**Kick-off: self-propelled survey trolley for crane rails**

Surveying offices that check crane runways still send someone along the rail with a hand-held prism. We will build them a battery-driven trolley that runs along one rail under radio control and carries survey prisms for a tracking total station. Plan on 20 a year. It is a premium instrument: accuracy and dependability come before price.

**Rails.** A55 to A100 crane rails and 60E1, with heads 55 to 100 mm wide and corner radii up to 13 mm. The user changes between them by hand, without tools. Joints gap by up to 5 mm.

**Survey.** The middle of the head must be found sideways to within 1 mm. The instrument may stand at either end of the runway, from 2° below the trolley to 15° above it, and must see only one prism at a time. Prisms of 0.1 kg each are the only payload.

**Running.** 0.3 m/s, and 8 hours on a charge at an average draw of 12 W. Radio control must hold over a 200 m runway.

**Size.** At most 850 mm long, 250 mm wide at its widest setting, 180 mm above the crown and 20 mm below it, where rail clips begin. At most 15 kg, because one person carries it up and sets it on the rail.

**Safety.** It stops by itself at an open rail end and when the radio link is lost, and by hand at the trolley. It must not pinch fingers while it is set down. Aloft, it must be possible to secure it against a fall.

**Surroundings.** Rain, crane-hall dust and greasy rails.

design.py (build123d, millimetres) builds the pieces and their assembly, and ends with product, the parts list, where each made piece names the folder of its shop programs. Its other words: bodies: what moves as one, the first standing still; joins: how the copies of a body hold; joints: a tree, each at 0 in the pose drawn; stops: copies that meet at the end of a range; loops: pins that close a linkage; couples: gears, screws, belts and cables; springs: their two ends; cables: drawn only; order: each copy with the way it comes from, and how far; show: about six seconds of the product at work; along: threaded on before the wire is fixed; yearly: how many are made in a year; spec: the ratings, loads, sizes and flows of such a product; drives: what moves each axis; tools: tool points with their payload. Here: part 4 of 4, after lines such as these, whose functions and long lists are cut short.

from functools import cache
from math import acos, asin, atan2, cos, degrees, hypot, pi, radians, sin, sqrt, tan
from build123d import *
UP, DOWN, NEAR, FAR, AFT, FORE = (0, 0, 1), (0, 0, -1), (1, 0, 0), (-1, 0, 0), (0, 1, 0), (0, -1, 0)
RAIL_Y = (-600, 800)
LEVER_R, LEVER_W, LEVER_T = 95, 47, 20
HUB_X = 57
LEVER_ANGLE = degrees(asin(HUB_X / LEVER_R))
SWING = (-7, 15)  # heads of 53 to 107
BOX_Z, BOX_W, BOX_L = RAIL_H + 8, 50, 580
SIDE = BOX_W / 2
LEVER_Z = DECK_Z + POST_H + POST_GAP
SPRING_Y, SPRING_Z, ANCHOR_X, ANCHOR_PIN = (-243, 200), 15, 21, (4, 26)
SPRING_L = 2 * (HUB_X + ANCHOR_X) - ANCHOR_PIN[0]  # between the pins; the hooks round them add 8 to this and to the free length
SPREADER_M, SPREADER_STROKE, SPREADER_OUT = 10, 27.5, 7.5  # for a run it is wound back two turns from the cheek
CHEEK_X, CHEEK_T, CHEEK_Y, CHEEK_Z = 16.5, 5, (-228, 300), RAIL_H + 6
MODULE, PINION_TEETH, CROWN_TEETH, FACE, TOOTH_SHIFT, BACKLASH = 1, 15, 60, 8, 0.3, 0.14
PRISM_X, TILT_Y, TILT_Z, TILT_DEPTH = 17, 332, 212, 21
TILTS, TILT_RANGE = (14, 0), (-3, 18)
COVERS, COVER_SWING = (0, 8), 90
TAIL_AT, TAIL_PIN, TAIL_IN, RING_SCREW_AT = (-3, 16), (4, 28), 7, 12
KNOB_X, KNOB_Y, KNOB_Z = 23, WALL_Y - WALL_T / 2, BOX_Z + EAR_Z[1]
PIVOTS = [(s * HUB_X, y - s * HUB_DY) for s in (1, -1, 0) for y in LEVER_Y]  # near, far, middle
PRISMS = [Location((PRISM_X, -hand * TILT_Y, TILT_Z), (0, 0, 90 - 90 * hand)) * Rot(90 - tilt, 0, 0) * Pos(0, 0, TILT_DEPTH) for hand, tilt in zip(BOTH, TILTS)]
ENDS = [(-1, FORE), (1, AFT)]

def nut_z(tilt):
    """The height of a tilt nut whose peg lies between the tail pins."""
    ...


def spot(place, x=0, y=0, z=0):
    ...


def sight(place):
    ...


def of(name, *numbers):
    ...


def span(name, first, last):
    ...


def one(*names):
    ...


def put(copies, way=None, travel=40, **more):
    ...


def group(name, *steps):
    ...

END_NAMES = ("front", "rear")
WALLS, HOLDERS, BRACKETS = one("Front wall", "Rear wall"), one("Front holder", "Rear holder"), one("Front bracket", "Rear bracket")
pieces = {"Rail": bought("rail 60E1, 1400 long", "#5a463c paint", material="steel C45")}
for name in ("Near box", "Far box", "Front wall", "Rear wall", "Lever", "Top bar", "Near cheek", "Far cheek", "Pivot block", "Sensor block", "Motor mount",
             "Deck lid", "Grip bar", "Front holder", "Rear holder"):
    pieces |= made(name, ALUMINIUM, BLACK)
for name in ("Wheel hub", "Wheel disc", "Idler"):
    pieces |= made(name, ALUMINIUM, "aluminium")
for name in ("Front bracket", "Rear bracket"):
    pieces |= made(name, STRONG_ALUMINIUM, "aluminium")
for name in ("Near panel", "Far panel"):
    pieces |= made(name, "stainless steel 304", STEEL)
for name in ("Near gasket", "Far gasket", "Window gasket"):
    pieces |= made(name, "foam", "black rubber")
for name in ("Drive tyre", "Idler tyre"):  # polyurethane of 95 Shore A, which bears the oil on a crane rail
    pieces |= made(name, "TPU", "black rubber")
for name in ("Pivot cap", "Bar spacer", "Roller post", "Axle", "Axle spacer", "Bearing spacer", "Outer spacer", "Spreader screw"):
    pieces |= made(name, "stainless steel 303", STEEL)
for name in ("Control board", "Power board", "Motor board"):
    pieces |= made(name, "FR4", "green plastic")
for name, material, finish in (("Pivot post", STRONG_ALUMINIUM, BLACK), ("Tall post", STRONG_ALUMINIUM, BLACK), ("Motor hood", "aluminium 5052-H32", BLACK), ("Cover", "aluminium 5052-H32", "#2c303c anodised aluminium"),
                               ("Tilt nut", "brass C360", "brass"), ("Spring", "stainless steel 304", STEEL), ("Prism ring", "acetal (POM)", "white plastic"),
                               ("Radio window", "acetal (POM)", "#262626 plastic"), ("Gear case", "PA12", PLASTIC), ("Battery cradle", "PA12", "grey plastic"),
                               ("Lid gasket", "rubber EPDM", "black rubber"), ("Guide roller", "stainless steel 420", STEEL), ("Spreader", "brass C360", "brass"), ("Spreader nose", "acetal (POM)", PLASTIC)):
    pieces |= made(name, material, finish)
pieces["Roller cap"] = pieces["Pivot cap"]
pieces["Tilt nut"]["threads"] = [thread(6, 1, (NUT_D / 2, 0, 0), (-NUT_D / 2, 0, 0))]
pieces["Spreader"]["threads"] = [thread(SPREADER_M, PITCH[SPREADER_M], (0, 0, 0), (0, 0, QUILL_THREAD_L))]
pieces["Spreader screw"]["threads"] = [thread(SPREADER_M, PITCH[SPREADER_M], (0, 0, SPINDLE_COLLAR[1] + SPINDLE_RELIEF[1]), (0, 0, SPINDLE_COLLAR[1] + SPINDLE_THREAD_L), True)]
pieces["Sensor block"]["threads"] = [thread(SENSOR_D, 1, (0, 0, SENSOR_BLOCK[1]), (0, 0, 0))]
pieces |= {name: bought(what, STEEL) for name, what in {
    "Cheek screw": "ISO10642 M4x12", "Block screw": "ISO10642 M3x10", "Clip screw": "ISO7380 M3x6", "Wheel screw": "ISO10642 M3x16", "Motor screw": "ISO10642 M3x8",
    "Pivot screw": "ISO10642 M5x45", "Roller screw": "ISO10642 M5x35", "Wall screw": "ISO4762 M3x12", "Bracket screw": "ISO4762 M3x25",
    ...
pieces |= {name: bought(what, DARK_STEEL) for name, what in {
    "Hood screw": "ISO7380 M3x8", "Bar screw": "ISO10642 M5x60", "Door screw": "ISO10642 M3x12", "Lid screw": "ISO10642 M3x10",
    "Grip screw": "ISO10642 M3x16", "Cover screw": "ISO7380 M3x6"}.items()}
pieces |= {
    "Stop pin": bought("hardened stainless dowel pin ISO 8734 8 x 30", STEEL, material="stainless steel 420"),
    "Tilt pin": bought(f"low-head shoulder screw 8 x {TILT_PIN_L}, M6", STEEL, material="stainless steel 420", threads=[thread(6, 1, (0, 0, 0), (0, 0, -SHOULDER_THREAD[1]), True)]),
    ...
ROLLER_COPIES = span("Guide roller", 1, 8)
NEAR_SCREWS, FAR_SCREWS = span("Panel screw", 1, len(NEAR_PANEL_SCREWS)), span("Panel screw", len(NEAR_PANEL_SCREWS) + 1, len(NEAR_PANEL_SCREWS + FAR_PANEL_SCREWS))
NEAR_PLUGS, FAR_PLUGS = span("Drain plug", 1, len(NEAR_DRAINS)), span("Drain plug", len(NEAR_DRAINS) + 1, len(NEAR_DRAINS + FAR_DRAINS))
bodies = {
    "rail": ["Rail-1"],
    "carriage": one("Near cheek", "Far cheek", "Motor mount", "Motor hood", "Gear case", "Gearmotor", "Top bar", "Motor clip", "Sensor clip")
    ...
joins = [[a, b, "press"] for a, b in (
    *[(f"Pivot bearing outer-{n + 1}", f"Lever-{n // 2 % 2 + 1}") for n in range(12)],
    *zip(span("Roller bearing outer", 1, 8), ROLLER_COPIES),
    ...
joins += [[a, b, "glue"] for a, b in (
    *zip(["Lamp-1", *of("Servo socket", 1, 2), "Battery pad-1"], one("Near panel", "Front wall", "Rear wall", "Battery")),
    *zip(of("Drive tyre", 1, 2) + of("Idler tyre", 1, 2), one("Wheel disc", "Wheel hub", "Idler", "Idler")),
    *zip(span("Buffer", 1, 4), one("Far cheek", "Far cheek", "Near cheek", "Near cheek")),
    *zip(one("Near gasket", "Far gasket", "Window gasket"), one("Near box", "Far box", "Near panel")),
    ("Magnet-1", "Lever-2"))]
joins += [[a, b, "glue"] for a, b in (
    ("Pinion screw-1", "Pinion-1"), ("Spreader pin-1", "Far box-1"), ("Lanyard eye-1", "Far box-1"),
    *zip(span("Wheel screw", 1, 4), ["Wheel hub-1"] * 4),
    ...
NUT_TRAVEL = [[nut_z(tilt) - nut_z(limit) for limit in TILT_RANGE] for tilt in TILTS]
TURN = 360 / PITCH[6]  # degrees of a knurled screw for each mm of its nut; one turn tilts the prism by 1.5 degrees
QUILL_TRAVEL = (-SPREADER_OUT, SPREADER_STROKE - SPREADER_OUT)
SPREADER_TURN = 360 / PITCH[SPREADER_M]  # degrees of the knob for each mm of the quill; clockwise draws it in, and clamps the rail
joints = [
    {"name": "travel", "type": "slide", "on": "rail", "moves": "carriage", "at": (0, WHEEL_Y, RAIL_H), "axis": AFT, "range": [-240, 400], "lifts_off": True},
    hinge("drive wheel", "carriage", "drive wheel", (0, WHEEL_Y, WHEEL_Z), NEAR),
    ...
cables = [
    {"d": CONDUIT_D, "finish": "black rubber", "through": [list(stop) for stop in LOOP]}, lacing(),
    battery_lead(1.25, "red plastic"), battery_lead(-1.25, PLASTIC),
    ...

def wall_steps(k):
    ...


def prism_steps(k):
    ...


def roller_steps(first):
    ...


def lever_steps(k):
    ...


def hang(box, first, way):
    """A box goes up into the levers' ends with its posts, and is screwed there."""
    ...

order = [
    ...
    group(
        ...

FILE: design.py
        put(["Motor hood-1"], UP), put(of("Hood screw", 1, 2), UP),
        put(of("Stop pin", 1, 2) + of("Pivot post", 3, 4), UP), *lever_steps(0), *lever_steps(1),
        put(of("Bar spacer", 1, 2), UP), put(["Top bar-1"], UP), put(of("Bar screw", 1, 2), UP, 70),
        group("near box", put(["Near box-1"]), put(NEAR_PLUGS, DOWN), put(of("Sensor grommet", 1, 2) + ["Motor grommet-1"], FAR),
              put(["Inclinometer-1"], NEAR, 60), put(of("Inclinometer screw", 1, 2), UP, 80), put(["Width sensor-1"], NEAR, 60), put(of("Width sensor screw", 1, 2), NEAR, 60),
              put(one("Control board", "Power board", "Motor board"), NEAR, 60), put(span("Board screw", 1, 12), NEAR, 60),
              put(one("Main switch", "Plunger"), path=[(0, 0, -34.5), (60, 0, 0)]), put(of("Switch screw", 1, 2) + of("Switch screw seal", 1, 2) + ["Wiper-1"], UP),
              put(of("Lid gasket", 1, 2) + ["Elbow seal-1"], UP), put(of("Deck lid", 1, 2) + ["Elbow-1"], UP), put(span("Lid screw", 1, 4) + span("Elbow screw", 1, 4), UP),
              put(of("Pivot post", 1, 2), UP)),
        *hang("near box", 1, NEAR), *wall_steps(0), *wall_steps(1),
        group("far box", put(["Far box-1"]), put(FAR_PLUGS, DOWN), put(["Lanyard eye-1"], AFT),
              group("spreader", put(["Spreader-1"]), put(["Spreader nose-1"], NEAR), put(["Spreader screw-1"], FAR, 50), put(["Thrust washer-1"], FAR)), put(["@spreader"], NEAR, 80), put(["Spreader pin-1"], UP),
              group("pack", put(["Battery-1"]), put(["Battery pad-1"], FAR), put(["Battery cradle-1"], FORE), put(["Battery cradle-2"], AFT)), put(["@pack"], FAR, 60),
              put(["Elbow seal-2"], UP), put(one("Grip bar", "Charge socket", "Low elbow"), UP), put(of("Grip screw", 1, 2) + span("Elbow screw", 5, 8), UP),
              put(["Socket nut-1"], path=[(0, 0, -12), (-50, 0, 0)]),
              put(of("Tall post", 1, 2), UP)),
        *hang("far box", 3, FAR),
        # A spring is pinned in the far port, drawn to the near one by a hook with 18 N while the boxes lie on their buffers, and pinned there; it goes in at its fitted length
        put(of("Spring", 1, 2), NEAR, 170), put(of("Anchor pin", 3, 4), FAR), put(of("Anchor pin", 1, 2), NEAR),
        put(["Far gasket-1"], FAR), put(["Far panel-1"], FAR), put(FAR_SCREWS, FAR), put(["Drag ring-1"], FAR), put(["Spreader knob-1"], FAR), put(["Knob screw-1"], UP),
        put(["Antenna-1"], UP), put(["Antenna nut-1"], path=[(0, 0, -8), (50, 0, 0)]),
        put(["Near gasket-1"], NEAR), group("panel", put(["Near panel-1"]), put(["Lamp-1"], FAR), put(["Window gasket-1"], NEAR)), put(["@panel"], NEAR), put(NEAR_SCREWS, NEAR),
        group("window", put(["Radio window-1"]), put(["Inner antenna-1"], FAR), put(span("Antenna screw", 1, 5) + span("Antenna screw seal", 1, 5), NEAR)), put(["@window"], NEAR), put(span("Door screw", 1, 4), NEAR),
        *roller_steps(1), *roller_steps(5), *prism_steps(0), *prism_steps(1)),
    put(["@trolley"], UP, 60),  # with the spreader wound out, and back once it stands on the rail; it goes on straight
]


def spread(mm):
    """How far the levers stand open when the quill has come out by so much, with a tenth of a degree for play."""
    x = CHEEK_X + CHEEK_T + SPREADER_OUT + mm + SIDE
    return max(degrees(asin(x / LEVER_R)) - LEVER_ANGLE + 0.1, 0)


QUILL_FREE = HUB_X - SIDE - CHEEK_X - CHEEK_T - SPREADER_OUT  # before its nose meets the cheek
SPREADING = [{"move": {"spreader knob": SPREADER_TURN * mm, "centring": spread(mm)}, "seconds": 0.3, "steady": True} for mm in (0, QUILL_FREE, 9, 15, QUILL_TRAVEL[1])]
LEVEL = TURN * (nut_z(TILTS[0]) - nut_z(0))

product = {
    "name": "Crane rail survey trolley",
    "yearly": 20,
    "pieces": pieces,
    "bodies": bodies,
    "joins": joins,
    "joints": joints,
    "loops": [{"between": ["rear lever", body], "at": (*PIVOTS[n], LEVER_Z), "axis": UP} for body, n in (("near box", 1), ("far box", 3))]
    + [{"between": [f"{end} prism", f"{end} nut"], "type": "slot", "at": (PRISM_X + TAIL_AT[0], s * KNOB_Y, nut_z(tilt)), "axis": NEAR, "along": sight(place)}
       for end, (s, _), tilt, place in zip(END_NAMES, ENDS, TILTS, PRISMS)],
    "stops": [{"joint": "centring", "at": limit, "between": pair} for limit, pair in zip(SWING, (["Buffer-3", "Near box-1"], one("Stop pin", "Lever")))]
    + [{"joint": "spreader", "at": mm, "between": one("Spreader", stop)} for mm, stop in zip(QUILL_TRAVEL, ("Spreader screw", "Spreader pin"))]
    + [{"joint": f"{end} nut", "at": mm, "between": [f"Tilt nut-{k + 1}", f"Lock nut-{2 * k + n}"]} for k, end in enumerate(END_NAMES) for n, mm in enumerate(NUT_TRAVEL[k], 1)],
    "couples": [{"follows": "pinion", "drive": "drive wheel", "ratio": -CROWN_TEETH / PINION_TEETH, "between": ["Pinion-1", "Crown gear-1"]},
                {"follows": "drive wheel", "drive": "travel", "between": ["Rail-1", "Drive tyre-1"], "friction": True},
                {"follows": "idler", "drive": "travel", "between": ["Rail-1", "Idler tyre-1"], "friction": True},
                *[{"follows": f"roller {n}", "drive": "travel", "between": ["Rail-1", copy], "friction": True} for n, copy in enumerate(ROLLER_COPIES, 1)],
                {"follows": "spreader", "drive": "spreader knob", "ratio": 1 / SPREADER_TURN, "between": one("Spreader", "Spreader screw")},
                *[{"follows": f"{end} nut", "drive": f"{end} knob", "ratio": 1 / TURN, "between": [f"Tilt nut-{n}", f"Knurled screw-{n}"]} for n, end in enumerate(END_NAMES, 1)]],
    "springs": [{"copy": f"Spring-{n}", "from": ["far box", (-SPRING_L / 2, y, BOX_Z + SPRING_Z)], "to": ["near box", (SPRING_L / 2, y, BOX_Z + SPRING_Z)]} for n, y in enumerate(SPRING_Y, 1)],
    # 36 mNm x 23 x 0.75 x 4 x 0.95 give 2.3 Nm at the wheel, the bridge's 2 A give 4.2 Nm; 345 degrees a second are 0.3 m/s.
    "drives": [{"joint": "drive wheel", "by": ["Gearmotor-1", "Motor shaft-1"], "rated": 2.3, "peak": 4.2, "speed": 345},
               *[{"joint": f"{end} cover", "by": [f"Servo-{n}", f"Servo horn-{n}"], "rated": 0.2, "peak": 0.4, "speed": 400} for n, end in enumerate(END_NAMES, 1)]],
    "tools": [{"on": holder, "at": spot(place, z=-TILT_DEPTH), "payload_kg": 0.1} for holder, place in zip(HOLDERS, PRISMS)],
    "cables": cables,
    "order": order,
    "show": [*SPREADING[1:], *SPREADING[-2::-1],
             {"move": {"front knob": LEVEL, "rear cover": COVER_SWING - COVERS[1]}, "seconds": 1}, {"move": {"travel": 380}, "seconds": 1.5},
             {"move": {"front cover": COVER_SWING, "rear cover": 0}, "seconds": 0.5}, {"move": {"travel": 0}, "seconds": 1.5},
             {"move": {"front cover": 0, "front knob": 0}, "seconds": 0.8}],
    "spec": {"grams": 12000 + 60 * (RAIL_Y[1] - RAIL_Y[0]), "volts": 22.2, "watts": 12, "run_hours": 8,
             "work": [{"drive": "spreader knob", "by": "hand", "out": "spreader", "travel": SPREADER_STROKE, "newtons": 240}]},
}
